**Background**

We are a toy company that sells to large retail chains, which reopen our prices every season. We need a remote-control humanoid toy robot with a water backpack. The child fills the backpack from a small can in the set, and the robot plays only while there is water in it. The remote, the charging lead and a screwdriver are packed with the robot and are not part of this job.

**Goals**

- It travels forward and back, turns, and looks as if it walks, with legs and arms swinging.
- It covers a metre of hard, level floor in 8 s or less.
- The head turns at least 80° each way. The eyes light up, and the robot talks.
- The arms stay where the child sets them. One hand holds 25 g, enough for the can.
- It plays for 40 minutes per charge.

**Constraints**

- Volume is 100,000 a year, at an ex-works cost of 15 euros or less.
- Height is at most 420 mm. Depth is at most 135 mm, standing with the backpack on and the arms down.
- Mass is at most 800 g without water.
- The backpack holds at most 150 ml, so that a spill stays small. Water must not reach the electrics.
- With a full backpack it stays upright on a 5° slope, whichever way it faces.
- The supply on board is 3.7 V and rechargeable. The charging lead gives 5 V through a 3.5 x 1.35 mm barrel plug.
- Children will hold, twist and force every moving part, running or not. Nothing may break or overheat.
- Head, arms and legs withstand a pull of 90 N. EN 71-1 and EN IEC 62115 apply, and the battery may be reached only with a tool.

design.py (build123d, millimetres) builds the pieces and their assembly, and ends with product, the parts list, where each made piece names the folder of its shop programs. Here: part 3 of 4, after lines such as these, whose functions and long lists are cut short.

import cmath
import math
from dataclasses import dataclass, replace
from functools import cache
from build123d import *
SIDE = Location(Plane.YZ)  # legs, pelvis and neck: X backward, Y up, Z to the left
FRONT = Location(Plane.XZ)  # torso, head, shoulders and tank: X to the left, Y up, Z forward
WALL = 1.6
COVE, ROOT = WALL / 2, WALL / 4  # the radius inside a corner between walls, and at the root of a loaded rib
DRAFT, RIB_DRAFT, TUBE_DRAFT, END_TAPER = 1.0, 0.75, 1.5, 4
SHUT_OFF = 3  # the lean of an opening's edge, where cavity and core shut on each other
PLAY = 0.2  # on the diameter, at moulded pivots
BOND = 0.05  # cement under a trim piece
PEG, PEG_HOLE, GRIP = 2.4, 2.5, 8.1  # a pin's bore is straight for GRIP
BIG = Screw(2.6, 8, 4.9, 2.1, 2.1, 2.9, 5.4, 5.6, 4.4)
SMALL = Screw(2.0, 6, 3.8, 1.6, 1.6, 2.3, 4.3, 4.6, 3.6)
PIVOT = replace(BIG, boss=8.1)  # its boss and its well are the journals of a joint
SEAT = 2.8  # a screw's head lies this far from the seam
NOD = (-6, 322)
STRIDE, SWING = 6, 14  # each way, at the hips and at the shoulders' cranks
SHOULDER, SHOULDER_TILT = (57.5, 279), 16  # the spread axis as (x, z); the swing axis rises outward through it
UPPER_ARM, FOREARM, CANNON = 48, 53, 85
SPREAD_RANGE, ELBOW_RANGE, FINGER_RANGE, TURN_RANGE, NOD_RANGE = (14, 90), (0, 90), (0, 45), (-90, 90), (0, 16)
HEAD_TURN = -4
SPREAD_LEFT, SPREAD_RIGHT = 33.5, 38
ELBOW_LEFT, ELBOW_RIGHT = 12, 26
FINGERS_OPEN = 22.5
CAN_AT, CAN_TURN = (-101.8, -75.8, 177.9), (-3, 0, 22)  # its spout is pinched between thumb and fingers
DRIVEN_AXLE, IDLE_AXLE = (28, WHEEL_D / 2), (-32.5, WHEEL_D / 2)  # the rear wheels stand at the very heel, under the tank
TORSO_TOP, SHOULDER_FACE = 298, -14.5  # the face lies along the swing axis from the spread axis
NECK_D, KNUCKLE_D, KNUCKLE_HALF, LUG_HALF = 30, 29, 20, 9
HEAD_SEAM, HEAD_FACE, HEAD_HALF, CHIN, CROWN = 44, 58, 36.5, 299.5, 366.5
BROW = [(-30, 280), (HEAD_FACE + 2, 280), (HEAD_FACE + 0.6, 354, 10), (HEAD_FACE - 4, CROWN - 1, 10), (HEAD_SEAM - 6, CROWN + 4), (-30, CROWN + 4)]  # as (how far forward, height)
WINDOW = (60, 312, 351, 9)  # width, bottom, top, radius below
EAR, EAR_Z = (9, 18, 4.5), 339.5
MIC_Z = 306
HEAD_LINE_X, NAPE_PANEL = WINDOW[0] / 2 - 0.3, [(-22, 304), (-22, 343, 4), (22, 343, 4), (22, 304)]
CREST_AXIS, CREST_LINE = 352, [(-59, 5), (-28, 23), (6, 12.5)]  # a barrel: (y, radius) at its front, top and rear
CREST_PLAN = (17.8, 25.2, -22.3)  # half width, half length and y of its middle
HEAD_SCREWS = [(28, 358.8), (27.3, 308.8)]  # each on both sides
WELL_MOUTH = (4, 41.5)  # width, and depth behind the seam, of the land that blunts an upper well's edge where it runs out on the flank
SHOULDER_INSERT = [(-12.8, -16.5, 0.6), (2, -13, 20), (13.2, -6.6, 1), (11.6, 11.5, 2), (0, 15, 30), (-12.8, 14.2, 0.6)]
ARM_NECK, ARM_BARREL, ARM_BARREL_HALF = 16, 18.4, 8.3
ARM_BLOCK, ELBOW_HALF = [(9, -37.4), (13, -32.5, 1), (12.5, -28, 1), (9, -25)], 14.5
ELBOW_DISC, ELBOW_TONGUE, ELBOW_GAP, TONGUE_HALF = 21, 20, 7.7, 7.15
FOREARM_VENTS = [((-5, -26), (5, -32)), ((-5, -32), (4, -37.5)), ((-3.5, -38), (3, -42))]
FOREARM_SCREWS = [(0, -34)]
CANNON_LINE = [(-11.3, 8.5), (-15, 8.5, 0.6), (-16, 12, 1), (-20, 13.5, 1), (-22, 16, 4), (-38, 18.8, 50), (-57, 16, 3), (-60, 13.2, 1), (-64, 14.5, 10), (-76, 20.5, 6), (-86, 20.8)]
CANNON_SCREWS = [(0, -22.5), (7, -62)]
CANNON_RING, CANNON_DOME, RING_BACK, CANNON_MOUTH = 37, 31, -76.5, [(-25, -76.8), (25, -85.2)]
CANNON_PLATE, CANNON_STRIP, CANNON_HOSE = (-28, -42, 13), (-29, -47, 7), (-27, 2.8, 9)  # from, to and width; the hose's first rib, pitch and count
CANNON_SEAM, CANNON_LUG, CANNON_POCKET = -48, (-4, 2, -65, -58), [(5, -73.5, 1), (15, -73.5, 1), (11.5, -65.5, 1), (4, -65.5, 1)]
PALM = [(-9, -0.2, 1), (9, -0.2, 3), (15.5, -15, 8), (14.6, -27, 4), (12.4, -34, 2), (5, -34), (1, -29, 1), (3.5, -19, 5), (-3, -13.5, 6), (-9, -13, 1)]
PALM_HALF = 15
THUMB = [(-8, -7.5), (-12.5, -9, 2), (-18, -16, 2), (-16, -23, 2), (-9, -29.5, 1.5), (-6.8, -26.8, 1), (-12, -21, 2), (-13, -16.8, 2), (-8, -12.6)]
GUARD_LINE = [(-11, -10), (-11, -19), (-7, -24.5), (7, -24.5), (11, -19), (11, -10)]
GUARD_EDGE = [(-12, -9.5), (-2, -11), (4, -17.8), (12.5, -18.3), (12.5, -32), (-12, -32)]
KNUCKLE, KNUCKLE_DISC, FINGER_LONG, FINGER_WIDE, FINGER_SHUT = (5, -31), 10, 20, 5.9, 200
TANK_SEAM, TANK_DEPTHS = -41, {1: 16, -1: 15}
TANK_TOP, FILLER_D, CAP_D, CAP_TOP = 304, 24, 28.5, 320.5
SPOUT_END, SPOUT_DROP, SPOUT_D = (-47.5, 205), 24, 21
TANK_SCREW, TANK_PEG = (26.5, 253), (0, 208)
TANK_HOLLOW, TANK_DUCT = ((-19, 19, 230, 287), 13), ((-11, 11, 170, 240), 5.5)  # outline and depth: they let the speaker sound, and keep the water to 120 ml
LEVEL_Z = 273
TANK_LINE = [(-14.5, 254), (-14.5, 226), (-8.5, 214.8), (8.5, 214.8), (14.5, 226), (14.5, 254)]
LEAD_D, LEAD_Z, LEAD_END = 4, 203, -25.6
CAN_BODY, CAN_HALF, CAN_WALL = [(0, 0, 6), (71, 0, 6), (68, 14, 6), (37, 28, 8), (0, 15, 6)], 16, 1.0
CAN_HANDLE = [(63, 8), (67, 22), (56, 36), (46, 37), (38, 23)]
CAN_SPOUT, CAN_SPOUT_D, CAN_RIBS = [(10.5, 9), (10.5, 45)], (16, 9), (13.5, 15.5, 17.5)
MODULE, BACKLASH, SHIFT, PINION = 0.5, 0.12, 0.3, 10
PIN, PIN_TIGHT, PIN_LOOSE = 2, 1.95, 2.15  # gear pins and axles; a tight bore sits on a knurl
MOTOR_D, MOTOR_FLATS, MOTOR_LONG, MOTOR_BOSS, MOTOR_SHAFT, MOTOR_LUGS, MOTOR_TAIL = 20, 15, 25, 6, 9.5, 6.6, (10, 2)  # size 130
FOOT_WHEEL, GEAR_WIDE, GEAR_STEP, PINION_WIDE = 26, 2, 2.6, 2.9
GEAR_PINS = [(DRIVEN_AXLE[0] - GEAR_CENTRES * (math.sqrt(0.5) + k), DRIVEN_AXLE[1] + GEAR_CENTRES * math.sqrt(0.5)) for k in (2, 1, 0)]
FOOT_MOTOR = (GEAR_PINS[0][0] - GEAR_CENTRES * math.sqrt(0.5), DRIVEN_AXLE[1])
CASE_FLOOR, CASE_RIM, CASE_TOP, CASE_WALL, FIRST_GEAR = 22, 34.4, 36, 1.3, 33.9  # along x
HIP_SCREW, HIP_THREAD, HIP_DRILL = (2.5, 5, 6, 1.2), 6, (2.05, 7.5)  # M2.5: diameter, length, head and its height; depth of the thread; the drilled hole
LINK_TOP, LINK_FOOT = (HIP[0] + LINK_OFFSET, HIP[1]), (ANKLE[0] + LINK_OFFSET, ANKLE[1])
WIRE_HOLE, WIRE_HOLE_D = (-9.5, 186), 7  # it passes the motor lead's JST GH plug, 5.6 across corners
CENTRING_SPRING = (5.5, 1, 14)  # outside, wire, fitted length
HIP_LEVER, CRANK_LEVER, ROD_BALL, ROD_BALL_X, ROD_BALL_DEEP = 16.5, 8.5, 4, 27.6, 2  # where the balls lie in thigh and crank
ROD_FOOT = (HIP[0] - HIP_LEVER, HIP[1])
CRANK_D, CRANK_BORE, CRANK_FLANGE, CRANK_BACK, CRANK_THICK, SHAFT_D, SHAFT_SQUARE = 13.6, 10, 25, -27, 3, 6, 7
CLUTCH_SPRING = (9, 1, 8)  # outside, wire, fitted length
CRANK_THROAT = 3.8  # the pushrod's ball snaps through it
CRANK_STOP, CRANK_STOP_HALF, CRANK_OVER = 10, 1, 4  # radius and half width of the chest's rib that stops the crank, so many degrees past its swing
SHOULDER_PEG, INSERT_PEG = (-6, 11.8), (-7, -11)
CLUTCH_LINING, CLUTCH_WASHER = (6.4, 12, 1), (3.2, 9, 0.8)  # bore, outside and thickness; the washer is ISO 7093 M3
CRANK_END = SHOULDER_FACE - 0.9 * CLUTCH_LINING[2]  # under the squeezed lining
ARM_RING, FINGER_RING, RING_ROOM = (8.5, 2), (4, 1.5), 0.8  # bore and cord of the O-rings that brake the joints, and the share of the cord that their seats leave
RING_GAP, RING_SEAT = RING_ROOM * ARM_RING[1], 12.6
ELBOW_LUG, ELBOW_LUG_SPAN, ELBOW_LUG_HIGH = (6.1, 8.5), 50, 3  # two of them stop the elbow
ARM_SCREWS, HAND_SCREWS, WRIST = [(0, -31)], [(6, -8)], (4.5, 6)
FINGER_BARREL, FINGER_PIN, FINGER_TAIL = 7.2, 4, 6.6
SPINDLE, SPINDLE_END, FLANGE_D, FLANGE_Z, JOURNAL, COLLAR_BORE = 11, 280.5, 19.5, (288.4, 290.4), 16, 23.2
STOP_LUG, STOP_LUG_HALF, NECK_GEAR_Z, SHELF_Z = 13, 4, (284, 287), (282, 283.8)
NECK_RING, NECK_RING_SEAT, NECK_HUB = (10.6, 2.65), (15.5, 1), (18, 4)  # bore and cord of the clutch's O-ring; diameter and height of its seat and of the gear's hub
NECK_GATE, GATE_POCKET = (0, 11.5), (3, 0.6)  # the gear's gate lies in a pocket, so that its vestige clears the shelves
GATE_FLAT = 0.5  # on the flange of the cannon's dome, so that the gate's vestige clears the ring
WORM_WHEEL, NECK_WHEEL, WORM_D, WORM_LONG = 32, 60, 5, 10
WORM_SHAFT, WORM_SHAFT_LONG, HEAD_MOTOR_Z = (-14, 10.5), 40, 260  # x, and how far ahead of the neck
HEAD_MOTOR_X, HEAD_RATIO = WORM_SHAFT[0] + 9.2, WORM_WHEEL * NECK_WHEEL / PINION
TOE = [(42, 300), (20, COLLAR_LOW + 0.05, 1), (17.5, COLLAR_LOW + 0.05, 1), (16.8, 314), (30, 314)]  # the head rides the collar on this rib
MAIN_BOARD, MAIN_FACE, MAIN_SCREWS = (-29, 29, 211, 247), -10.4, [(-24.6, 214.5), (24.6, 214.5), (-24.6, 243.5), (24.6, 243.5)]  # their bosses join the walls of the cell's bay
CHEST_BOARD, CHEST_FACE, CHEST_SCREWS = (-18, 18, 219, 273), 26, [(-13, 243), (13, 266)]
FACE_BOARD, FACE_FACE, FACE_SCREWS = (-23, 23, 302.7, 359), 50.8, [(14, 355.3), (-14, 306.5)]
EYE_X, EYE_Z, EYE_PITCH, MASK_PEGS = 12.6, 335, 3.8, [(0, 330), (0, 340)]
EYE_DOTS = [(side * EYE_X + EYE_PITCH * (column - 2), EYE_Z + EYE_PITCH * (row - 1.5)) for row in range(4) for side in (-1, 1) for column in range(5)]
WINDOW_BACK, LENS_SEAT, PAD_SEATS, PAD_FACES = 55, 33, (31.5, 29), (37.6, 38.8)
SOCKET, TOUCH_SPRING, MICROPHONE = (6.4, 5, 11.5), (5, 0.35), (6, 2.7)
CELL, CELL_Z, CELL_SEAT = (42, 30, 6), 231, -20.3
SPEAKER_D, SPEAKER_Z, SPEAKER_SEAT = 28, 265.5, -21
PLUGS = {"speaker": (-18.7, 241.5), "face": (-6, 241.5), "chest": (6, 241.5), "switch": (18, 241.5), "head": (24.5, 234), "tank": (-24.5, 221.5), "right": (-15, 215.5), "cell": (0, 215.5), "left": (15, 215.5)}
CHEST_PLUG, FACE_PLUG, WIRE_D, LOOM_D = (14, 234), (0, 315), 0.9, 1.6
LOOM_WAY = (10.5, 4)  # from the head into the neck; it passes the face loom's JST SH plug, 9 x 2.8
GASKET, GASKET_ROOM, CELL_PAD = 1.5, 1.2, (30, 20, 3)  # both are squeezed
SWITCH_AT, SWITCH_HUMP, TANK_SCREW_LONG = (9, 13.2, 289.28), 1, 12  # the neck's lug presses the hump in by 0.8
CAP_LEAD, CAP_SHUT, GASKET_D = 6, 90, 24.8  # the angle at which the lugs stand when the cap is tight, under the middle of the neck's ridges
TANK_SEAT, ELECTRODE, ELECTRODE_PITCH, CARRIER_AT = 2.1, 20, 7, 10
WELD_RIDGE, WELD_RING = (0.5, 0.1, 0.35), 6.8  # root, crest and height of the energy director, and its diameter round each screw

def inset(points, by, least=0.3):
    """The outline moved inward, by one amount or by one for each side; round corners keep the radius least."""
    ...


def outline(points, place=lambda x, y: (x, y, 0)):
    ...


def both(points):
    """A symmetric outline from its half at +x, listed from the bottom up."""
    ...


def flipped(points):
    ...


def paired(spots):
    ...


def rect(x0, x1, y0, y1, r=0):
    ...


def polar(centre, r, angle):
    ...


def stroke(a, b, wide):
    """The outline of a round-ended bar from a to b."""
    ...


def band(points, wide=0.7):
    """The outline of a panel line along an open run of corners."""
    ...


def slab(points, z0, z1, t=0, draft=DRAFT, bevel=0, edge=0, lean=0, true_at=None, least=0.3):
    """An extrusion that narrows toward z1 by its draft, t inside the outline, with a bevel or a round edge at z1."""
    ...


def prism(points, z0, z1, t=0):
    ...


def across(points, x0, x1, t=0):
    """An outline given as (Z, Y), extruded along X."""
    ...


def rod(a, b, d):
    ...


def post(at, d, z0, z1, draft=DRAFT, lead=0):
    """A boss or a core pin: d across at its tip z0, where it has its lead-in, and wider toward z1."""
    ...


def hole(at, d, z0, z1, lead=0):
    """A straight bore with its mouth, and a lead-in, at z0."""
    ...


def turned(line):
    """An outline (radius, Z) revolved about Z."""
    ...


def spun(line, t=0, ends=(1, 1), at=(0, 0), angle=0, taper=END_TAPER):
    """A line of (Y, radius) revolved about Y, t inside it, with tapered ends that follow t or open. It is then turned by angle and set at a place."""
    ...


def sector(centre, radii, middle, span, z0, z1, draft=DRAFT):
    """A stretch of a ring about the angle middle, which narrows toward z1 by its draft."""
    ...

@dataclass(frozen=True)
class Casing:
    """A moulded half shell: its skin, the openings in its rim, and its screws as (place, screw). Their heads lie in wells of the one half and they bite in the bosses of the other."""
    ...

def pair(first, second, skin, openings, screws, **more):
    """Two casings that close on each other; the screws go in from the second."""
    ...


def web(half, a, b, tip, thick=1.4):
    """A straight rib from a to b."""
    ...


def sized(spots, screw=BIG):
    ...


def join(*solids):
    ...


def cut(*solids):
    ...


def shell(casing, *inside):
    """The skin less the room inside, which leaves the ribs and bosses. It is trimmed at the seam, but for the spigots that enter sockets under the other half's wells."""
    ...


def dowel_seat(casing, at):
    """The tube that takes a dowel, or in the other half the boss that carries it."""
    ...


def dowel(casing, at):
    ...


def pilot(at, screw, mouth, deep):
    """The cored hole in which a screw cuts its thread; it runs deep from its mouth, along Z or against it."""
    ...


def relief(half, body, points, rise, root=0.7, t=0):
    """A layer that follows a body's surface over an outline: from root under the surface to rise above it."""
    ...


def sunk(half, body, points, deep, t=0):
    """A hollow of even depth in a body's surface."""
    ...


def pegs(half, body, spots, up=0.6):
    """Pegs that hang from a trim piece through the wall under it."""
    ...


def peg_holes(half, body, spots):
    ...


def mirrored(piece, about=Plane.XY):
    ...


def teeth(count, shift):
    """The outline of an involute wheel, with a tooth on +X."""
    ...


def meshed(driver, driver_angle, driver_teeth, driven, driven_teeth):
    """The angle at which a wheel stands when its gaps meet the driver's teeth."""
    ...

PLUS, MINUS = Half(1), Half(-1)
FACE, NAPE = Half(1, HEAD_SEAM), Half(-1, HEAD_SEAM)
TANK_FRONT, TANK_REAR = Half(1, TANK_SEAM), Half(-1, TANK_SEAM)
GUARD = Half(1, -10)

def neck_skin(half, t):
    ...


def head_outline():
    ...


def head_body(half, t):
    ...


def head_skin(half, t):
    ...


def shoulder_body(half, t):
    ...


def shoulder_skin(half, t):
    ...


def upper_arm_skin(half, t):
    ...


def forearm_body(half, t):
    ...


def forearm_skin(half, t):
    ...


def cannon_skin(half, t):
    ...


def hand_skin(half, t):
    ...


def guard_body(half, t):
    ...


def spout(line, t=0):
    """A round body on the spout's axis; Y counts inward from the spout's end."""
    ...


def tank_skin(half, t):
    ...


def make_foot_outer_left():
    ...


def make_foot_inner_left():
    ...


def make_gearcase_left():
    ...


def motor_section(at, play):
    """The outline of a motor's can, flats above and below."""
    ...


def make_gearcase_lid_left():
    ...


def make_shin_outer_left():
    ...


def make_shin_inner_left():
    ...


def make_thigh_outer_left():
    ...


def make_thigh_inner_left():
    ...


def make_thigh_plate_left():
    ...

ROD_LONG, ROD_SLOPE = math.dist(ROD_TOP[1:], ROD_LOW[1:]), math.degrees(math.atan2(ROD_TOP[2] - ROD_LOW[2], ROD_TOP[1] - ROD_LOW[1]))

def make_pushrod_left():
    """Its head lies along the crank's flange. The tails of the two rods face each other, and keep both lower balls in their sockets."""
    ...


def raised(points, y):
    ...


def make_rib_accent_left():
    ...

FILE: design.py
def make_neck_gear():
    """It drives the neck's spindle through a soft O-ring (NBR, 50 Shore A) that is squeezed by 15%. That slips at about 0.06 N m, before the motor stalls, if the head is held or forced."""
    with BuildPart() as part:
        extrude(teeth(NECK_WHEEL, -SHIFT), NECK_GEAR_Z[1] - NECK_GEAR_Z[0])
        join(post((0, 0), NECK_HUB[0], NECK_HUB[1], 1))
        cut(hole((0, 0), SPINDLE + PLAY, NECK_HUB[1], -1), hole((0, 0), NECK_RING_SEAT[0], NECK_HUB[1] + 0.01, NECK_RING_SEAT[1], 0.3))
        cut(post(NECK_GATE, GATE_POCKET[0], GATE_POCKET[1], -0.1, 20))
    return part.part


# ---------------------------------------------------------------- neck and head
def neck_openings(half):
    low, top = NOD[1] - 10.6, polar(NOD, 10.3, 90 - NOD_RANGE[1])
    return [half.window([(-32, low), (NOD[0] - 1, low), (top[0] - 4, top[1] + 1.15), polar(top, 30, 178 - NOD_RANGE[1])], LUG_HALF + 0.25), half.window(rect(-24, -14.9, 306, low + 1), 2.2)]


NECK_LEFT, NECK_RIGHT = pair(PLUS, MINUS, neck_skin, neck_openings, sized([NOD], PIVOT))
NECK_PEG = (13.5, 329)


def neck_half(casing):
    half = casing.half
    with BuildPart() as part:
        shell(casing, dowel_seat(casing, NECK_PEG))
        join(half.slab(rect(JOURNAL / 2, STOP_LUG + 1, FLANGE_Z[0] + 0.05, FLANGE_Z[1] - 0.05), STOP_LUG_HALF, past=0) & rod((STOP_LUG - 7, 280, 0), (STOP_LUG - 7, 300, 0), 14))  # stop, and cam of the centre switch
        dowel(casing, NECK_PEG)
    return part.part


def make_neck_left():
    return neck_half(NECK_LEFT)


def make_neck_right():
    return neck_half(NECK_RIGHT)


def ear_outline(t=0):
    """As (Z, Y) of the head."""
    return inset(rect(HEAD_SEAM - EAR[0] / 2, HEAD_SEAM + EAR[0] / 2, EAR_Z - EAR[1] / 2, EAR_Z + EAR[1] / 2, 3.5), t)


def head_openings(half):
    return [*(across(ear_outline(-0.1), x - 4, x + 4) for x in (HEAD_HALF, -HEAD_HALF)), rod((0, CROWN - 4, HEAD_SEAM), (0, CROWN + 3, HEAD_SEAM), 4.1)]


HEAD_FRONT, HEAD_REAR = pair(FACE, NAPE, head_skin, head_openings, sized(paired(HEAD_SCREWS)))
EAR_FLANGE = (HEAD_HALF - WALL - 1.4, HEAD_HALF - WALL - 0.2)


def window_outline(t=0):
    wide, low, high, r = WINDOW
    return inset(both([(wide / 2, low, r), (wide / 2, high, 0.6)]), t)


def ear_ribs(half):
    return [half.rib(rect(*sorted((side * (EAR_FLANGE[0] - 1.5), side * (EAR_FLANGE[0] - 0.15))), EAR_Z - 8, EAR_Z + 8), half.z(-1)) for side in (1, -1)]


def head_lines(half, low, floor):
    """Two panel lines that run from the window's corners over the crown."""
    return [prism(rect(x - 0.25, x + 0.25, low, CROWN + 2), half.z(-1), half.z(60)).cut(floor) for x in (HEAD_LINE_X, -HEAD_LINE_X)]


def make_head_front():
    inner = HEAD_FACE - WALL
    with BuildPart() as part:
        shell(HEAD_FRONT, *ear_ribs(FACE), *(FACE.boss(at, SMALL.boss, FACE_FACE) for at in FACE_SCREWS), FACE.boss((0, MIC_Z), 6.8, FACE_FACE + MICROPHONE[1] + 0.1))
        cut(slab(window_outline(-0.1), inner - 0.5, HEAD_FACE + 1), hole((0, MIC_Z), 1.8, HEAD_FACE + 1, FACE_FACE), post((0, MIC_Z), 1.9, HEAD_FACE - 0.8, FACE_FACE, 22))
        cut(*(pilot(at, SMALL, FACE_FACE, 5.2) for at in FACE_SCREWS))
        cut(*head_lines(FACE, WINDOW[2] - 1, head_body(FACE, 0.3)))
    return part.part


def lug_bore(side):
    """Formed by a side core."""
    return rod((side * (LUG_HALF - 2.5), NOD[1], -NOD[0]), (side * 70, NOD[1], -NOD[0]), PIVOT.boss + 0.5)

def make_head_rear():
    x, y = HEAD_SCREWS[0]
    web = rect(x - 2.2, HEAD_HALF + 1, y - 2.2, CROWN + 1)  # ties the deep wells to the corners
    mouth = rect(x, HEAD_HALF, y - WELL_MOUTH[0] / 2, y + WELL_MOUTH[0] / 2)
    loom_way = rect(-LOOM_WAY[0] / 2, LOOM_WAY[0] / 2, NOD[1] - 5.4 - LOOM_WAY[1] / 2, NOD[1] - 5.4 + LOOM_WAY[1] / 2, 1)
    toe = across(TOE, -2, 2) & slab(rect(-1.5, 1.5, 280, 330), 40, 10, true_at=25)
    lines = head_lines(NAPE, CROWN - 4, NAPE.slab(head_outline(), 70, 0.3, draft=1.5))
    with BuildPart() as part:
        shell(HEAD_REAR, *ear_ribs(NAPE), *(NAPE.rib(side(web), NAPE.z(9)) for side in (list, flipped)))
        join(toe.cut(head_skin(NAPE, 0.7)))
        cut(lug_bore(1), lug_bore(-1), slab(loom_way, 4, -10, draft=-RIB_DRAFT), *lines, sunk(NAPE, head_body, band(NAPE_PANEL), 0.3))
        cut(*(slab(side(mouth), NAPE.z(WELL_MOUTH[1]), NAPE.z(55), draft=-DRAFT) for side in (list, flipped)))
    return part.part


def make_face_window():
    with BuildPart() as part:
        join(prism(window_outline(-1.2), WINDOW_BACK, HEAD_FACE - WALL), slab(window_outline(), WINDOW_BACK + 0.5, HEAD_FACE - 0.2))
    return part.part


def make_led_mask():
    w, h = EYE_X + 2 * EYE_PITCH + 2.6, 1.5 * EYE_PITCH + 2.6
    with BuildPart() as part:
        join(slab(rect(-w, w, EYE_Z - h, EYE_Z + h, 1.5), FACE_FACE, WINDOW_BACK))
        cut(*(post(at, 2.6, FACE_FACE - 0.01, WINDOW_BACK + 1, DRAFT) for at in EYE_DOTS))
        join(*(post(at, PEG, FACE_FACE - 2, FACE_FACE + 1, 0, 0.3) for at in MASK_PEGS))
    return part.part


def make_ear_cap():
    face = rect(-EAR[0] / 2, EAR[0] / 2, -EAR[1] / 2, EAR[1] / 2, 3.5)
    flange, high = EAR_FLANGE[1] - EAR_FLANGE[0], HEAD_HALF + EAR[2] - EAR_FLANGE[0]
    with BuildPart() as part:
        join(slab(face, 0.5, high, edge=1.2), prism(face, 0, flange, -1.2))
        cut(slab(face, -1, high - 1.5, 1.5))
    return part.part


def crest_body(t):
    """A barrel that lies fore and aft, which the head's top cuts off."""
    (z0, r0), (z1, r1), (z2, r2) = [(-y, r - t) for y, r in CREST_LINE]
    arc = Edge.make_three_point_arc((0, -r0, z0 - t), (0, -r1, z1), (0, -r2, z2 + t))
    ends = [(0, -r2, z2 + t), (0, 0, z2 + t), (0, 0, z0 - t), (0, -r0, z0 - t)]
    edges = [arc, *(Edge.make_line(a, b) for a, b in zip(ends, ends[1:]))]
    return Solid.revolve(Face(Wire(edges)), 360, Axis.Z).moved(FRONT * Pos(0, CREST_AXIS))


def crown(t):
    """The head's top, t inside, carried on before and behind the head."""
    return [FRONT * (half.slab(both([(40, 300), (40, CROWN - 1.37), (0, CROWN + 0.6, 400)]), 70, t, draft=1.5, past=0.01 - t) & across(BROW, -50, 50, t)) for half in (FACE, NAPE)]


def make_crest():
    with BuildPart() as part:
        with BuildSketch(Plane.XY.offset(CROWN - 5)):
            with Locations((0, CREST_PLAN[2])):
                Ellipse(*CREST_PLAN[:2])
        extrude(amount=20)
        add(crest_body(0), mode=Mode.INTERSECT, clean=False)
        cut(crest_body(1.6))
        for top in crown(-BOND):
            cut(top)
        join(post((0, -HEAD_SEAM), 3.9, CROWN - 2.5, CROWN + 2.6, DRAFT, 0.3))
        cut(*(prism(rect(-7 + 0.8 * k, 7 - 0.8 * k, 3.2 * k - 17.4, 3.2 * k - 16), CROWN, CROWN + 12).cut(crest_body(0.5)) for k in range(4)))
    return part.part


# ---------------------------------------------------------------- tank
def tank_openings(half):
    return [rod((0, TANK_TOP - 3, TANK_SEAM), (0, TANK_TOP + 3, TANK_SEAM), FILLER_D + 0.1), spout([(-3, LEAD_D / 2), (4, LEAD_D / 2)]), spout([(CARRIER_AT, SPOUT_D / 2 - 2.1), (CARRIER_AT + 2, SPOUT_D / 2 - 2.1)])]


TANK_HALVES = [Casing(half, tank_skin, tank_openings, sized(paired([TANK_SCREW])), True, seat=TANK_SEAT) for half in (TANK_FRONT, TANK_REAR)]


def spout_ribs(half):
    r = SPOUT_D / 2
    join(*(spout([(y, r - 0.3), (y + 0.6, r), (y + 1.2, r - 0.3)]).cut(spout([(0, r - 1.7), (30, r - 1.7)]), half.beyond()) for y in (9.6, 12, 14.4)))


def weld_ridges():
    """The energy director, along the middle of the rim and round both screw holes. It melts into the rear half, and the rims close."""
    (root, crest, high), sunken = WELD_RIDGE, TANK_SEAM + 0.1
    flank = math.degrees(math.atan2((root - crest) / 2, high))
    rim = tank_skin(TANK_FRONT, WALL / 2).cut(TANK_FRONT.beyond()).faces().sort_by(Axis.Z)[0].outer_wire()
    line = [tuple(edge @ 0)[:2] for edge in rim.order_edges() if edge.length > 1.5]
    outer, inner = (slab(line, sunken, TANK_SEAM - high, -way * root / 2, way * flank, true_at=TANK_SEAM) for way in (1, -1))
    rings = [post(at, WELD_RING + crest, TANK_SEAM - high, sunken, flank).cut(post(at, WELD_RING - crest, TANK_SEAM - high, sunken, -flank)) for at in paired([TANK_SCREW])]
    ways = [rod((0, TANK_TOP - 3, TANK_SEAM), (0, TANK_TOP + 3, TANK_SEAM), FILLER_D + 0.5), spout([(-3, LEAD_D / 2 + 0.2), (4, LEAD_D / 2 + 0.2)])]
    return [*outer.cut(inner, *ways).solids(), *rings]


def make_tank_front():
    face, floor = TANK_FRONT.z(TANK_DEPTHS[1]), TANK_FRONT.z(TANK_DEPTHS[1] - TANK_DUCT[1] - 0.5)
    with BuildPart() as part:
        shell(TANK_HALVES[0])
        spout_ribs(TANK_FRONT)
        join(post(TANK_PEG, 3.9, face + 5.5, floor, 0.5, 0.4), slab(rect(-5, 5, TANK_PEG[1] - 0.8, TANK_PEG[1] + 0.8), floor, face))
        join(*(post(at, 5.2, TANK_SEAM - 1, TANK_SEAM + 0.5, DRAFT, 0.3).cut(hole(at, BIG.clear, TANK_SEAM - 2, TANK_SEAM + 2)) for at in paired([TANK_SCREW])))  # locate the halves for welding
        join(*weld_ridges())
    return part.part


def make_tank_rear():
    face, flank = TANK_REAR.z(TANK_DEPTHS[-1]), TANK_REAR.z(TANK_DEPTHS[-1] - 6)
    ornaments = [(both([(3, 217, 2), (5.5, 224), (5.5, 252), (8, 258), (15, 258), (15, 262), (9, 264), (0, 272)]), 1.2), (both([(6, 276), (13, 276), (17, 284), (12, 292)]), 0.9)]
    with BuildPart() as part:
        shell(TANK_HALVES[1])
        spout_ribs(TANK_REAR)
        cut(*(hole(at, 5.2 + PLAY, TANK_SEAM + 0.01, TANK_SEAM - 1, 0.2) for at in paired([TANK_SCREW])))
        join(*(slab(points, face + 0.5, face - high, draft=8) for points, high in ornaments))
        join(post((0, 261), 7, face - 2.2, face - 0.5, 10), slab(stroke((0, 226), (0, 249), 3.4), face - 0.5, face - 2, draft=8))
        join(*(slab(side([(4, 191.8), (9.3, 191.8), (11, 203), (2, 203)]), flank + 0.5, flank - 1.2, draft=8) for side in (list, flipped)))
        cut(*(prism(side(stroke((25, y), (29, y - 2), 2.2)), flank + 0.5, flank - 3) for y in (264, 269, 274) for side in (list, flipped)))
        cut(*(prism(rect(x - 1.3, x + 1.3, LEVEL_Z + 0.6, LEVEL_Z + 1.4), face + 0.4, face - 1) for x in (-15, -10, -5, 0, 5, 10, 15)))  # the dashed line of the least level
        cut(slab(band(TANK_LINE), face + 0.4, face - 1, draft=-DRAFT))
    return part.part


FILLER_LONG = CAP_TOP - TANK_TOP - 3


THREAD_Z = FILLER_LONG - 2.8
LUG_Z = THREAD_Z + CAP_LEAD * (CAP_SHUT - 90) / 360 - 1.35


def ridge(root, crest, z, middle, span):
    """A stretch of the cap's two-start thread, which passes the height z at the angle middle."""
    half = 0.45 + abs(crest - root) / 2
    section = lambda turn: outline([(root, -half), (crest, -0.45), (crest, 0.45), (root, half)], lambda r, h: (*polar((0, 0), r, middle + turn), z + h + CAP_LEAD * turn / 360))
    return Solid.make_loft([section(span * (k / 10 - 0.5)) for k in range(11)])


def make_filler_neck():
    r, root, low = FILLER_D / 2, FILLER_D / 2 - 1, -WALL + 0.4
    run_out = [slab(rect(-root + 0.4, root - 0.4, -20, 20), 0, 20 * side, draft=3).moved(Rot(-90, 0, 0)) for side in (1, -1)]
    with BuildPart() as part:
        join(turned([(root - 1.6, low - 1.6), (r + 0.75, low - 1.3), (r + 0.75, low - 0.05), (r, low), (r, 0.3), (root, 0.7), (root, FILLER_LONG - 0.4), (root - 0.3, FILLER_LONG), (root - 1.35, FILLER_LONG)]))
        join(*(ridge(root - 0.2, r, THREAD_Z, middle, 170) & block for middle, block in zip((90, 270), run_out)))
    return part.part


def lug_window(side):
    """The steel that forms a lug's upper flank comes through the cap's top"""
    return slab(rect(*sorted((side * (FILLER_D / 2 - 0.9), side * (FILLER_D / 2 + 0.4))), -3, 3), LUG_Z, 20, draft=-SHUT_OFF)


def make_tank_cap():
    r, inner, high = CAP_D / 2, FILLER_D / 2, CAP_TOP - TANK_TOP
    with BuildPart() as part:
        join(turned([(inner + 0.8, 1), (r, 1), (r - 0.25, high - 0.2, 1.5), (0, high), (0, FILLER_LONG + GASKET_ROOM), (inner + 0.15, FILLER_LONG + GASKET_ROOM), (inner + 0.35, 1.5)]))
        cut(lug_window(1), lug_window(-1))
        join(*(ridge(inner + 0.9, inner - 0.75, LUG_Z, middle, 26) for middle in (0, 180)))
    return part.part


def make_cap_gasket():
    with BuildPart() as part:
        Cylinder(GASKET_D / 2, GASKET, align=(Align.CENTER, Align.CENTER, Align.MIN))
    return part.part


def make_electrode_carrier():
    spots = [(x, 0) for x in (-ELECTRODE_PITCH / 2, ELECTRODE_PITCH / 2)]
    with BuildPart() as part:
        Cylinder(SPOUT_D / 2 - 2.1 - BOND, 2, align=(Align.CENTER, Align.CENTER, Align.MIN))
        join(*(post(at, 4.6, 6, 1) for at in spots))
        cut(*(hole(at, PIN + 0.05, -0.01, 7, 0.2) for at in spots))
    return part.part


# ---------------------------------------------------------------- shoulders and arms
def cross(half, at, long, tip):
    """Four ribs round a pivot, whose ends are a thrust face."""
    return [web(half, polar(at, long / 2, a), polar(at, -long / 2, a), tip, 1.2) for a in (45, 135)]


def shoulder_openings(half):
    first, last = (angle - SHOULDER_TILT - 90 for angle in SPREAD_RANGE)
    slot = half.notch([(0, 0), *(polar((0, 0), 34, first + (last - first) * k / 2) for k in range(3))], ARM_BARREL_HALF + 0.35)
    ends = [rod((*polar((0, 0), 8, angle), 0), (*polar((0, 0), 34, angle), 0), ARM_NECK + 0.3) for angle in (first, last)]
    return [slot, *ends, half.window(rect(SHOULDER_FACE - 2, SHOULDER_FACE + WALL + 1, -SHAFT_SQUARE / 2 - 0.08, SHAFT_SQUARE / 2 + 0.08), SHAFT_SQUARE / 2 + 0.05)]


SHOULDER_CASINGS = pair(PLUS, MINUS, shoulder_skin, shoulder_openings, sized([(0, 0)], PIVOT))


def shoulder_half(casing):
    half = casing.half
    with BuildPart() as part:
        shell(casing, dowel_seat(casing, SHOULDER_PEG), *([half.boss((0, 0), RING_SEAT, half.z(ARM_BARREL_HALF + RING_GAP))] if casing.wells else cross(half, (0, 0), 13.5, half.z(ARM_BARREL_HALF + 0.02))))
        dowel(casing, SHOULDER_PEG)
        cut(sunk(half, shoulder_body, SHOULDER_INSERT, 0.5, -0.1), *peg_holes(half, shoulder_body, [INSERT_PEG]))
    return part.part


@cache
def make_shoulder_front_left():
    return shoulder_half(SHOULDER_CASINGS[0])


@cache
def make_shoulder_rear_left():
    return shoulder_half(SHOULDER_CASINGS[1])


def shoulder_insert(half):
    with BuildPart() as part:
        join(relief(half, shoulder_body, SHOULDER_INSERT, 0.9, 0.5 - BOND))
        join(*pegs(half, shoulder_body, [INSERT_PEG], 0.2))
        if half is MINUS:
            cut(hole((0, 0), BIG.well + 0.2, -30, -15))
    return part.part


@cache
def make_shoulder_insert_front_left():
    return shoulder_insert(PLUS)


@cache
def make_shoulder_insert_rear_left():
    return shoulder_insert(MINUS)


SHAFT_END = CRANK_END - WALL - CLUTCH_SPRING[2]


def make_shoulder_shaft():
    """Z is the swing axis. The clutch spring pulls its plate against the shoulder's wall, and the wall against the crank's lining with 26 N; it slips at about 0.12 N m."""
    inner, half = SHOULDER_FACE + WALL + 0.1, SHAFT_SQUARE / 2
    with BuildPart() as part:
        join(prism(rect(-6, 6, -6, 6, 1), inner, inner + 2), prism(rect(-half, half, -half, half, 0.5), SHOULDER_FACE + 0.3, inner + 0.5))
        join(post((0, 0), SHAFT_D - 0.2, SHAFT_END, SHOULDER_FACE + 1, RIB_DRAFT, 0.3))
        cut(pilot((0, 0), BIG, SHAFT_END, inner + 3 - SHAFT_END))
    return part.part


def crank_socket():
    """A keyhole with a flared mouth, which snaps over the pushrod's ball when the arm is laid into the back."""
    throat, rim, low, high = CRANK_THROAT / 2, CRANK_FLANGE / 2, CRANK_BACK - 0.01, CRANK_BACK + CRANK_THICK + 0.4
    side = [(CRANK_LEVER, throat), (CRANK_LEVER + 1.3, throat), (rim + 0.5, throat + 1.6)]
    return hole((CRANK_LEVER, 0), ROD_BALL + PLAY, low, high).fuse(prism([*side, *((x, -y) for x, y in side[::-1])], low, high))


def make_shoulder_crank():
    """Z is the swing axis; the pushrod's socket lies on +X."""
    r, bore, flange, seat = CRANK_D / 2, CRANK_BORE / 2, CRANK_BACK + CRANK_THICK, CLUTCH_LINING[1] / 2 + 0.05
    free = SWING + CRANK_OVER + math.degrees(CRANK_STOP_HALF / CRANK_STOP)
    with BuildPart() as part:
        join(turned([(bore + 0.1, CRANK_BACK), (CRANK_FLANGE / 2, CRANK_BACK), (CRANK_FLANGE / 2 - 0.05, flange), (r, flange), (r - 0.08, SHOULDER_FACE - 0.35), (seat, SHOULDER_FACE - 0.35), (seat, CRANK_END),
                     (SHAFT_D / 2 + 0.1, CRANK_END), (SHAFT_D / 2 + 0.1, CRANK_END - WALL), (bore - 0.1, CRANK_END - WALL)]))
        cut(crank_socket(), sector((0, 0), (CRANK_STOP - 0.3, CRANK_FLANGE), 180, 2 * free, CRANK_BACK - 1, flange + 1, 0))
    return part.part


def upper_arm_openings(half):
    r = ELBOW_TONGUE / 2 + 0.4
    return [rod((-12, 0, 0), (12, 0, 0), PIVOT.boss + 0.45), half.notch(rect(-16, 16, -UPPER_ARM - 14, -UPPER_ARM + r), ELBOW_GAP, SHUT_OFF)]


UPPER_ARM_OUTER, UPPER_ARM_INNER = pair(PLUS, MINUS, upper_arm_skin, upper_arm_openings, [((0, -UPPER_ARM), PIVOT), *sized(ARM_SCREWS, SMALL)])
ELBOW_AT = (0, -UPPER_ARM)


def make_upper_arm_outer():
    thrust = TONGUE_HALF + 0.02
    pads = [sector(ELBOW_AT, (ELBOW_LUG[0] - 0.15, ELBOW_DISC / 2 - 0.8), angle, ELBOW_LUG_SPAN + 30, ELBOW_HALF, thrust) for angle in (90, 270)]
    lugs = [sector(ELBOW_AT, ELBOW_LUG, angle, ELBOW_LUG_SPAN, thrust + 0.2, thrust - ELBOW_LUG_HIGH) for angle in (90, 270)]
    with BuildPart() as part:
        shell(UPPER_ARM_OUTER, web(PLUS, polar(ELBOW_AT, 9, 0), polar(ELBOW_AT, 9, 180), thrust, 1.2), *pads, *lugs)
        cut(PLUS.ring_groove(ELBOW_AT, 13, ELBOW_HALF))
    return part.part


def make_upper_arm_inner():
    with BuildPart() as part:
        shell(UPPER_ARM_INNER, MINUS.boss(ELBOW_AT, RING_SEAT, -TONGUE_HALF - RING_GAP))
        cut(MINUS.ring_groove(ELBOW_AT, 13, -ELBOW_HALF))
    return part.part


def tongue_hub(half):
    """It carries the brake's pressure from face to face; in the outer half it fills the tongue."""
    return half.boss((0, 0), ELBOW_TONGUE + 0.6 if half is PLUS else 11.4, half.z(-1))


def tongue_holes(half, way):
    """The elbow's bore, and in the outer half the slots whose ends stop it; way is the forward way along X."""
    bore, (low, high), face = PIVOT.boss + 0.35, ELBOW_RANGE, half.z(TONGUE_HALF + 0.01)
    slots = [sector((0, 0), (ELBOW_LUG[0] - 0.2, ELBOW_LUG[1] + 0.2), angle - way * (low + high) / 2, ELBOW_LUG_SPAN + high - low, face, -1, -RIB_DRAFT) for angle in (90, 270)]
    return [post((0, 0), bore, face, half.z(-1), RIB_DRAFT), *(slots if half is PLUS else ())]


def forearm_openings(half):
    return [half.window(rect(-WRIST[1] - 0.12, WRIST[1] + 0.12, -FOREARM - 2, -FOREARM + WALL + 0.6), WRIST[0] + 0.1)]


FOREARM_OUTER, FOREARM_INNER = pair(PLUS, MINUS, forearm_skin, forearm_openings, sized(FOREARM_SCREWS))


def make_forearm_outer():
    with BuildPart() as part:
        shell(FOREARM_OUTER, tongue_hub(PLUS))
        cut(*tongue_holes(PLUS, 1))
        cut(*(sunk(PLUS, forearm_body, stroke(*vent, 1.8), 0.6) for vent in FOREARM_VENTS))
    return part.part


def make_forearm_inner():
    with BuildPart() as part:
        shell(FOREARM_INNER, tongue_hub(MINUS))
        cut(*tongue_holes(MINUS, 1))
    return part.part


def cannon_openings(half):
    return [half.notch([*CANNON_MOUTH, (25, -95), (-25, -95)], 26, SHUT_OFF), spun([(-90, CANNON_RING / 2 + 0.05), (RING_BACK - 0.1, CANNON_RING / 2 + 0.05)])]


CANNON_OUTER, CANNON_INNER = pair(PLUS, MINUS, cannon_skin, cannon_openings, sized(CANNON_SCREWS, SMALL))


def cannon_body(half, t):
    return spun(CANNON_LINE, t, (1, -1)) - half.beyond()


def cannon_half(casing):
    half, (y0, y1, wide), (s0, s1, strip) = casing.half, CANNON_PLATE, CANNON_STRIP
    ledge = spun([(RING_BACK - 0.28, 22), (RING_BACK + 2.1, 22)], taper=-END_TAPER).cut(spun([(RING_BACK - 1, 14.5), (RING_BACK + 3, 14.5)]))
    with BuildPart() as part:
        shell(casing, ledge, tongue_hub(half))
        cut(*tongue_holes(half, -1))
        cut(prism(rect(-25, 25, CANNON_SEAM - 0.25, CANNON_SEAM + 0.25), half.z(3.6), half.z(30)).cut(cannon_body(half, 0.35)), sunk(half, cannon_body, CANNON_POCKET, 0.6))
        join(relief(half, cannon_body, rect(*CANNON_LUG, 0.8), 1))
        join((cannon_body(half, -1.3) & across(stroke((0, y0), (0, y1), wide), -30, -5)).cut(cannon_body(half, 0.7)))
        join(relief(half, cannon_body, stroke((0, s0), (0, s1), strip), 1.2))
        cut(sunk(half, cannon_body, stroke((0, s0), (0, s1), strip - 3), -0.4))
    return part.part


def make_cannon_outer():
    return cannon_half(CANNON_OUTER)


def make_cannon_inner():
    return cannon_half(CANNON_INNER)


RING_LONG = CANNON + RING_BACK


def make_cannon_ring():
    r, lip = CANNON_RING / 2, CANNON_DOME / 2 + 0.1
    with BuildPart() as part:
        join(turned([(r - 1.6, 0), (r, 0), (r - 0.1, RING_LONG, 0.8), (lip, RING_LONG), (lip, RING_LONG - 1.5), (r - 1.7, RING_LONG - 1.5)]))
    return part.part


def make_cannon_dome():
    r, top = CANNON_DOME / 2, RING_LONG - 1.55
    with BuildPart() as part:
        join(turned([(0, top + 5), (8.4, top + 5, 29), (r, top + 0.6), (r, top), (r + 1.1, top), (r + 1.2, 0), (r - 0.5, 0), (r - 0.7, top - 0.9, 2 * COVE), (7.9, top + 3.4, 27.4), (0, top + 3.4)]))
        cut(slab(rect(-r, r, -2 * r, GATE_FLAT - r - 1.2), -0.1, top + 0.1, draft=-DRAFT))
    return part.part


# ---------------------------------------------------------------- hand and can
def hand_openings(half, more=0):
    (x, y), r = KNUCKLE, FINGER_BARREL / 2 + 0.55 + more
    return [half.window(rect(-6, x + r, y - 10, y + r), 2 * FINGER_WIDE + 1.3 + more)]


HAND_FRONT, HAND_REAR = pair(MINUS, PLUS, hand_skin, hand_openings, sized(HAND_SCREWS, SMALL))
FINGERS_HALF = 2 * FINGER_WIDE + 0.9


def hand_half(casing):
    half, stop = casing.half, math.degrees(math.asin(2.25 / (FINGER_TAIL - 1)))
    stops = [polar(KNUCKLE, FINGER_TAIL - 1, FINGER_SHUT - 180 + angle) for angle in (-stop, FINGER_RANGE[1] + stop)]
    with BuildPart() as part:
        shell(casing, half.boss(KNUCKLE, 9.4, half.z(FINGERS_HALF + 0.1)), *(half.rib(stroke(at, (at[0] + way, at[1]), 2.4), half.z(0.2)) for at, way in zip(stops, (2.5, -2.2))))
        join(*(half.slab(rect(x - 1.5, x + 1.5, WALL + 0.25, 3.9), WRIST[1] - 0.5, past=0) for x in (WRIST[0] + 0.2, -WRIST[0] - 0.2)))  # the wrist's flange
        cut(hole(KNUCKLE, FINGER_PIN + PLAY, half.z(FINGERS_HALF), half.z(PALM_HALF + 0.8), 0.35))
        if half is MINUS:
            join(slab(THUMB, -4, -PALM_HALF + 0.4, bevel=0.6))
        else:
            cut(hole(KNUCKLE, FINGER_RING[0] + 2.3 * FINGER_RING[1], FINGERS_HALF, FINGERS_HALF - 0.05 + RING_ROOM * FINGER_RING[1]))
    return part.part


def make_hand_front():
    return hand_half(HAND_FRONT)


def make_hand_rear():
    return hand_half(HAND_REAR)


def make_fingers():
    """X is the knuckle's axis and the fingers point along Y; their backs face +Z."""
    r, middles = FINGER_BARREL / 2, [(k - 1.5) * (FINGER_WIDE + 0.5) for k in range(4)]
    with BuildPart() as part:
        join(spun([(0.05 - FINGERS_HALF, r), (FINGERS_HALF - 0.05, r)], angle=90), rod((-PALM_HALF - 0.6, 0, 0), (PALM_HALF + 0.6, 0, 0), FINGER_PIN))
        join(prism(rect(-11, 11, -FINGER_TAIL, FINGER_LONG - 4), -1, 1))
        for x in middles:
            finger = rect(x - FINGER_WIDE / 2, x + FINGER_WIDE / 2, 0, FINGER_LONG - abs(x) / 8, 2.2)
            join(slab(finger, 0, r - 0.2, edge=1.6), slab(finger, 0, 0.8 - r, edge=0.8))
        cut(*(slab(rect(x - 1.5, x + 1.5, -1.6, FINGER_LONG - 3.6, 0.6), -r - 1, r - 2, draft=2) for x in middles))
        cut(*(prism(rect(-15, 15, y, y + 0.6), r - 0.7, r + 1) for y in (7, 13)))
    return part.part


def guard_openings():
    return [across(GUARD_EDGE, -25, 25), *(GUARD.notch(rect(-25, 25, *ends), 40, SHUT_OFF) for ends in ((-40, -26.1), (-1.7, 10)))]


def make_hand_guard():
    """Z points outward, X forward."""
    flanks = slab(rect(-PALM_HALF - BOND, PALM_HALF + BOND, -40, 10), -15, 20, true_at=16)
    palm = [slab(PALM, 0, way * 17, -2.4 * BOND).moved(Rot(0, -90, 0)) for way in (1, -1)]
    with BuildPart() as part:
        join(guard_body(GUARD, 0))
        cut((palm[0] + palm[1]).fuse(prism(rect(-20, 20, -40, 10), -15, 7)) & flanks)
        cut(*guard_openings(), GUARD.beyond())
        cut(*(sunk(GUARD, guard_body, stroke((x, -13), (x, -15), 1.4), 0.4) for x in (-4, 0, 4)), sunk(GUARD, guard_body, band(GUARD_LINE), 0.4))
    return part.part


def can_body(t):
    (a, b), (root, mouth) = CAN_SPOUT, CAN_SPOUT_D
    long, angle = math.dist(a, b), math.degrees(math.atan2(b[1] - a[1], b[0] - a[0]))
    halves = [slab(CAN_BODY, 0, way * (CAN_HALF - t), t, 2, edge=5 - t) for way in (1, -1)]
    nozzle = spun([(0, root / 2), (0.55 * long, mouth / 2, 8), (long, mouth / 2)], t, (1, -1), a, angle - 90)
    ribs = [spun([(y - 0.7, r - 0.2), (y, r + 0.5, 0.4), (y + 0.7, r - 0.5)], at=a, angle=angle - 90) for y in CAN_RIBS for r in [(root + (mouth - root) * y / (0.55 * long)) / 2]]
    with BuildPart() as handle:
        with BuildLine() as line:
            FilletPolyline(*CAN_HANDLE, radius=5)
        with BuildSketch(Plane(line.line @ 0, z_dir=line.line % 0)):
            Circle(3.6 - t)
        sweep(path=line.line)
    return (halves[0] + halves[1]).fuse(nozzle, handle.part, *(() if t else ribs))


def make_filling_can():
    with BuildPart() as part:
        join(can_body(0))
        cut(can_body(CAN_WALL))
    return part.part


# ---------------------------------------------------------------- the right side
def make_foot_outer_right():
    return mirrored(make_foot_outer_left())


def make_foot_inner_right():
    return mirrored(make_foot_inner_left())


def make_gearcase_right():
    return mirrored(make_gearcase_left())


def make_gearcase_lid_right():
    return mirrored(make_gearcase_lid_left())


def make_shin_outer_right():
    return mirrored(make_shin_outer_left())


def make_shin_inner_right():
    return mirrored(make_shin_inner_left())


def make_thigh_outer_right():
    return mirrored(make_thigh_outer_left())


def make_thigh_inner_right():
    return mirrored(make_thigh_inner_left())


def make_thigh_plate_right():
    return mirrored(make_thigh_plate_left())


def make_pushrod_right():
    return mirrored(make_pushrod_left(), Plane.YZ)


def make_rib_accent_right():
    return mirrored(make_rib_accent_left(), Plane.YZ)


def make_shoulder_front_right():
    return mirrored(make_shoulder_front_left(), Plane.YZ)


def make_shoulder_rear_right():
    return mirrored(make_shoulder_rear_left(), Plane.YZ)


def make_shoulder_insert_front_right():
    return mirrored(make_shoulder_insert_front_left(), Plane.YZ)


def make_shoulder_insert_rear_right():
    return mirrored(make_shoulder_insert_rear_left(), Plane.YZ)


# ---------------------------------------------------------------- springs and bought parts
def coil(outer, wire, long):
    with BuildPart() as part:
        with BuildSketch():
            Circle(outer / 2)
            Circle(outer / 2 - wire, mode=Mode.SUBTRACT)
        extrude(amount=long)
    return part.part


def make_centring_spring():
    return coil(*CENTRING_SPRING)


def make_clutch_spring():
    return coil(*CLUTCH_SPRING)


def make_icon_spring():
    return coil(*TOUCH_SPRING, PAD_FACES[0] - 1.2 - CHEST_FACE)


def make_power_spring():
    return coil(*TOUCH_SPRING, PAD_FACES[1] - 1.2 - CHEST_FACE)


def make_washer(bore, outer, thick):
    return coil(outer, (outer - bore) / 2, thick)


def make_ring(bore, cord):
    with BuildPart() as part:
        Torus((bore + cord) / 2, cord / 2)
    return part.part


def make_screw(screw, long=None):
    r, long, high = screw.d / 2, long or screw.length, screw.head_high
    with BuildPart() as part:
        join(turned([(0, -long), (0.2 * r, -long), (r, 1.6 * r - long), (r, 0), (screw.head / 2, 0), (screw.head / 2, 0.6 * high), (0.34 * screw.head, high), (0, high)]))
        with Locations((0, 0, high)):
            for angle in (0, 90):
                Box(0.5 * screw.head, 0.13 * screw.head, high, rotation=(0, 0, angle), mode=Mode.SUBTRACT)
    return part.part


def make_hip_screw():
    d, long, head, high = HIP_SCREW
    with BuildPart() as part:
        join(turned([(0, -long), (d / 2 - 0.3, -long), (d / 2, 0.3 - long), (d / 2, 0), (head / 2, 0), (head / 2, high, 0.4), (0, high)]))
        with Locations((0, 0, high)):
            for angle in (0, 90):
                Box(d, 0.6, 1.8, rotation=(0, 0, angle), mode=Mode.SUBTRACT)
    return part.part


def make_motor():
    with BuildPart() as part:
        extrude(motor_section((0, 0), 0), -(MOTOR_LONG - 5))
        fillet(part.faces().sort_by(Axis.Z)[-1].edges(), 0.9)
        extrude(motor_section((0, 0), -0.5).moved(Pos(0, 0, 5 - MOTOR_LONG)), -5)  # end cap
        join(rod((0, 0, -1), (0, 0, 1.6), MOTOR_BOSS), rod((0, 0, 1 - MOTOR_LONG), (0, 0, -MOTOR_LONG - MOTOR_TAIL[1]), MOTOR_TAIL[0]))
        cut(rod((0, 0, -2.6), (0, 0, 2), PIN + 0.04))
        with Locations((MOTOR_LUGS, 0, -MOTOR_LONG - 1.5), (-MOTOR_LUGS, 0, -MOTOR_LONG - 1.5)):
            Box(0.4, 2, 3)  # terminals
    return part.part


def make_motor_shaft():
    with BuildPart() as part:
        join(turned([(0, -2.5), (PIN / 2, -2.5), (PIN / 2, MOTOR_SHAFT - 0.2), (PIN / 2 - 0.2, MOTOR_SHAFT), (0, MOTOR_SHAFT)]))
    return part.part


def make_worm():
    """One start, right hand; at Z = 0 its groove faces +X."""
    lead, r, slope = math.pi * MODULE, WORM_D / 2, math.tan(math.radians(20))
    wide = lambda x: lead / 4 + 0.05 + (x - r) * slope
    root, rim = r - 1.25 * MODULE, r + MODULE + 0.02
    groove = Solid.sweep(Face(outline([(root, -wide(root)), (rim, -wide(rim)), (rim, wide(rim)), (root, wide(root))], lambda x, z: (x, 0, z))), Wire([Edge.make_helix(lead, lead, r)]), is_frenet=True)
    with BuildPart() as part:
        Cylinder(r + MODULE, WORM_LONG, rotation=(0, 0, 40))
        for turn in range(-4, 4):
            cut(groove.moved(Pos(0, 0, turn * lead)))
        Cylinder(PIN_TIGHT / 2, WORM_LONG, mode=Mode.SUBTRACT)
    return part.part


def make_cell():
    with BuildPart() as part:
        Box(*CELL, align=(Align.CENTER, Align.CENTER, Align.MIN))
        fillet(part.edges().filter_by(Axis.X), 1.5)
    return part.part


def make_speaker():
    r = SPEAKER_D / 2
    with BuildPart() as part:
        join(turned([(0, -0.8), (4, -1.6), (r - 2, -0.6), (r - 2, 0), (r, 0), (r, -1.6), (11, -3.2), (6.75, -3.2), (6.75, -5), (0, -5)]))
    return part.part


def make_microphone():
    with BuildPart() as part:
        Cylinder(MICROPHONE[0] / 2, MICROPHONE[1], align=(Align.CENTER, Align.CENTER, Align.MIN))
        chamfer(part.edges().sort_by(Axis.Z)[-1], 0.3)
    return part.part


def make_charging_socket():
    with BuildPart() as part:
        Box(*SOCKET, align=(Align.CENTER, Align.CENTER, Align.MIN))
        cut(rod((0, 0, SOCKET[2] - 8), (0, 0, SOCKET[2] + 1), 3.8))  # takes a 3.5 x 1.35 barrel plug
        join(rod((0, 0, 1), (0, 0, SOCKET[2] - 1), 1.3))
    return part.part


def make_centre_switch():
    """A leaf switch, which the neck's lug presses shut: its block and its fixed leaf."""
    with BuildPart() as part:
        join(prism(rect(0, 5, -1.5, 2.5), -1.5, 1.2), prism(rect(-13, 0, 0.5, 0.65), -1, 0.9))
    return part.part

def make_centre_switch_leaf():
    x = -SWITCH_AT[0]
    line = [(0, 0), (x + 2, 0), (x, -SWITCH_HUMP), (x - 2, 0), (x - 4, 0)]
    with BuildPart() as part:
        join(prism([*line, *raised(line, 0.15)[::-1]], -1, 0.9))
    return part.part


# ---------------------------------------------------------------- places
SIDES = {"left": 1, "right": -1}
FLIP = Rot(180, 0, 0)
NECK, HEAD = Rot(0, 0, HEAD_TURN) * SIDE, Rot(0, 0, HEAD_TURN) * FRONT


def on_leg(side, at, x, angle=0):
    """A place on either leg, with Z pointing outward."""
    return SIDE * Pos(*at, side * x) * Rot(0, 0, angle) * Rot(90 - 90 * side, 0, 0)


def on_legs(spots, x, angle=0):
    return [on_leg(side, at, x, angle) for side in (1, -1) for at in spots]


def leg_screws(casing):
    return [on_leg(side, at, casing.half.z(SEAT, at[1])) * Rot(90 - 90 * casing.half.side, 0, 0) for side in (1, -1) for at, _ in casing.screws]


@dataclass(frozen=True)
class Arm:
    side: int
    spread: float
    bend: float

    @property
    def shoulder(self):
        return Pos(self.side * SHOULDER[0], 0, SHOULDER[1]) * Rot(0, -self.side * SHOULDER_TILT, 0) * FRONT

    @property
    def swing(self):
        return self.shoulder * Rot(0, 90 * self.side, 0) * Rot(0, 0, 90 - 90 * self.side)

    @property
    def upper(self):
        return Pos(self.side * SHOULDER[0], 0, SHOULDER[1]) * Rot(0, -self.side * self.spread, 0) * Rot(0, 0, 90 - 90 * self.side) * SIDE

    @property
    def fore(self):
        return self.upper * Pos(*ELBOW_AT) * Rot(0, 0, -self.side * self.bend)


ARMS = LEFT_ARM, RIGHT_ARM = Arm(1, SPREAD_LEFT, ELBOW_LEFT), Arm(-1, SPREAD_RIGHT, ELBOW_RIGHT)
MUZZLE = LEFT_ARM.fore * Pos(0, RING_BACK) * Rot(90, 0, 0)
WRIST_PLACE = RIGHT_ARM.fore * Pos(0, -FOREARM)
HAND = WRIST_PLACE * Rot(0, -90, 0)
FINGERS = HAND * Location(Plane((*KNUCKLE, 0), x_dir=(0, 0, 1), z_dir=(*polar((0, 0), 1, FINGER_SHUT + FINGERS_OPEN + 90), 0)))
CAN = Pos(*CAN_AT) * Rot(*CAN_TURN) * Rot(0, 180, 0)
FILLER = FRONT * Pos(0, TANK_TOP, TANK_SEAM) * Rot(-90, 0, 0)
SPOUT = FRONT * Pos(*SPOUT_END, TANK_SEAM) * Rot(0, 0, SPOUT_DROP - 90) * Rot(-90, 0, 0)
PUSHROD = Pos(0, *ROD_FOOT) * Rot(ROD_SLOPE, 0, 0)
LINK_ANGLE = math.degrees(math.atan2(LINK_FOOT[1] - LINK_TOP[1], LINK_FOOT[0] - LINK_TOP[0]))
WORM_AT = (WORM_SHAFT[0], -WORM_SHAFT[1])
HEAD_MOTOR = Location(Plane((HEAD_MOTOR_X, 0, HEAD_MOTOR_Z), x_dir=(0, -1, 0), z_dir=(-1, 0, 0)))
MOTORS = [*(place * FLIP for place in on_legs([FOOT_MOTOR], CASE_TOP)), HEAD_MOTOR]
PINION_LOW, WORM_SHAFT_LOW = NECK_GEAR_Z[0] - 0.5, NECK_GEAR_Z[1] + 0.5 - WORM_SHAFT_LONG
TRAIN, TRAIN_ANGLES = [FOOT_MOTOR, *GEAR_PINS, DRIVEN_AXLE], [0]
for driver, driven in zip(TRAIN, TRAIN[1:]):
    TRAIN_ANGLES.append(meshed(driver, TRAIN_ANGLES[-1], PINION, driven, FOOT_WHEEL))


def spot(place, x=0, y=0, z=0):
    return [round(value, 3) for value in (place * Pos(x, y, z)).position]


def way(place, x=0, y=0, z=0):
    return [round(value, 5) for value in ((place * Pos(x, y, z)).position - place.position).normalized()]


def copies(name, *numbers):
    return [f"{name}-{number}" for number in numbers]


def put(pieces, side=None, travel=30):
    """One step of the assembly."""
    step = {"put": [pieces] if isinstance(pieces, str) else pieces}
    return step | {"from": list(side), "travel": travel} if side else step


def group(name, *steps):
    return {"group": name, "steps": list(steps)}


def hinge(name, on, moves, at, axis, span=None, **more):
    return {"name": name, "type": "hinge", "on": on, "moves": moves, "at": list(at), "axis": list(axis), **({"range": list(span)} if span else {}), **more}


def moulded(name, finish="white plastic", material="ABS", **more):
    return {name: {"folder": name.lower().replace(" ", "_"), "material": material, "finish": finish, **more}}


def headings(spots, start, end):
    """The way that a cable runs at each of its places."""
    return [Vector(start), *(((b - a).normalized() * (c - b).length + (c - b).normalized() * (b - a).length).normalized() for a, b, c in zip(spots, spots[1:], spots[2:])), Vector(end)]


def on(body, *spots):
    return [(body, Vector(at)) for at in spots]


def cable(d, finish, stations, start, end):
    """It leaves along start, passes its stations (body, place) and arrives along end."""
    ways = headings([at for _, at in stations], start, end)
    return {"d": d, "finish": finish, "through": [[body, [round(v, 2) for v in at], [round(v, 3) for v in heading]] for (body, at), heading in zip(stations, ways)]}


def plugged(name):
    """The first stations of a cable that leaves a socket of the main board."""
    x, z = PLUGS[name]
    return on("torso", (x, -MAIN_FACE, z), (x, -MAIN_FACE - 5, z))


def twin(stations, beside, tails, end, start=(0, -1, 0), d=WIRE_D):
    """A black and a red lead that lie side by side, and part for their tails."""
    offsets, aside = [], Vector(beside)
    for heading in headings([*(at for _, at in stations), (tails[0][0][1] + tails[1][0][1]) / 2], start, end):
        aside = (aside - heading * aside.dot(heading)).normalized()
        offsets.append(aside * (d + 0.1) / 2)
    tails = sorted(tails, key=lambda tail: tail[0][1].dot(aside))
    return [cable(d, finish, [*((body, at + offset * side) for (body, at), offset in zip(stations, offsets)), *tail], start, end) for side, finish, tail in zip((-1, 1), ("black plastic", "red plastic"), tails)]


def leg_leads(name):
    """Through the hip beside its pin, round the knee's boss and down the instep's slot to the motor."""
    side, (y, z), x = SIDES[name], WIRE_HOLE, CASE_TOP + MOTOR_LONG + 1.5
    at = lambda body, *spots: on(body, *((side * a, b, c) for a, b, c in spots))
    run = [*at("torso", (15.6, 1, 212.5), (16, -2.5, 204), (14.5, -7.5, 194), (17.5, y, z + 1.3), (22, y, z)), *at(f"{name} leg", (28, y, z), (32.5, y, z - 5), (33.5, y, 168), (35, -8, 148), (36, -13, 131), (37, -20.5, 117), (37.3, -18.6, 100), (38, -21, 82), (39, -19, 64)),
           *at(f"{name} foot", (39, -8, 51), (41, -7.5, 39), (48, -6, 29), (56, -5, 23))]
    return twin([*plugged(name), *run], (1, 0, 0), [at(f"{name} foot", (x - 0.6, FOOT_MOTOR[0] - 1 + 0.45 * way, 20.4), (x, FOOT_MOTOR[0] + 0.9 * way, 16.5), (x, FOOT_MOTOR[0] + way, FOOT_MOTOR[1] + 1)) for way in (-MOTOR_LUGS, MOTOR_LUGS)], (0, 0, -1))
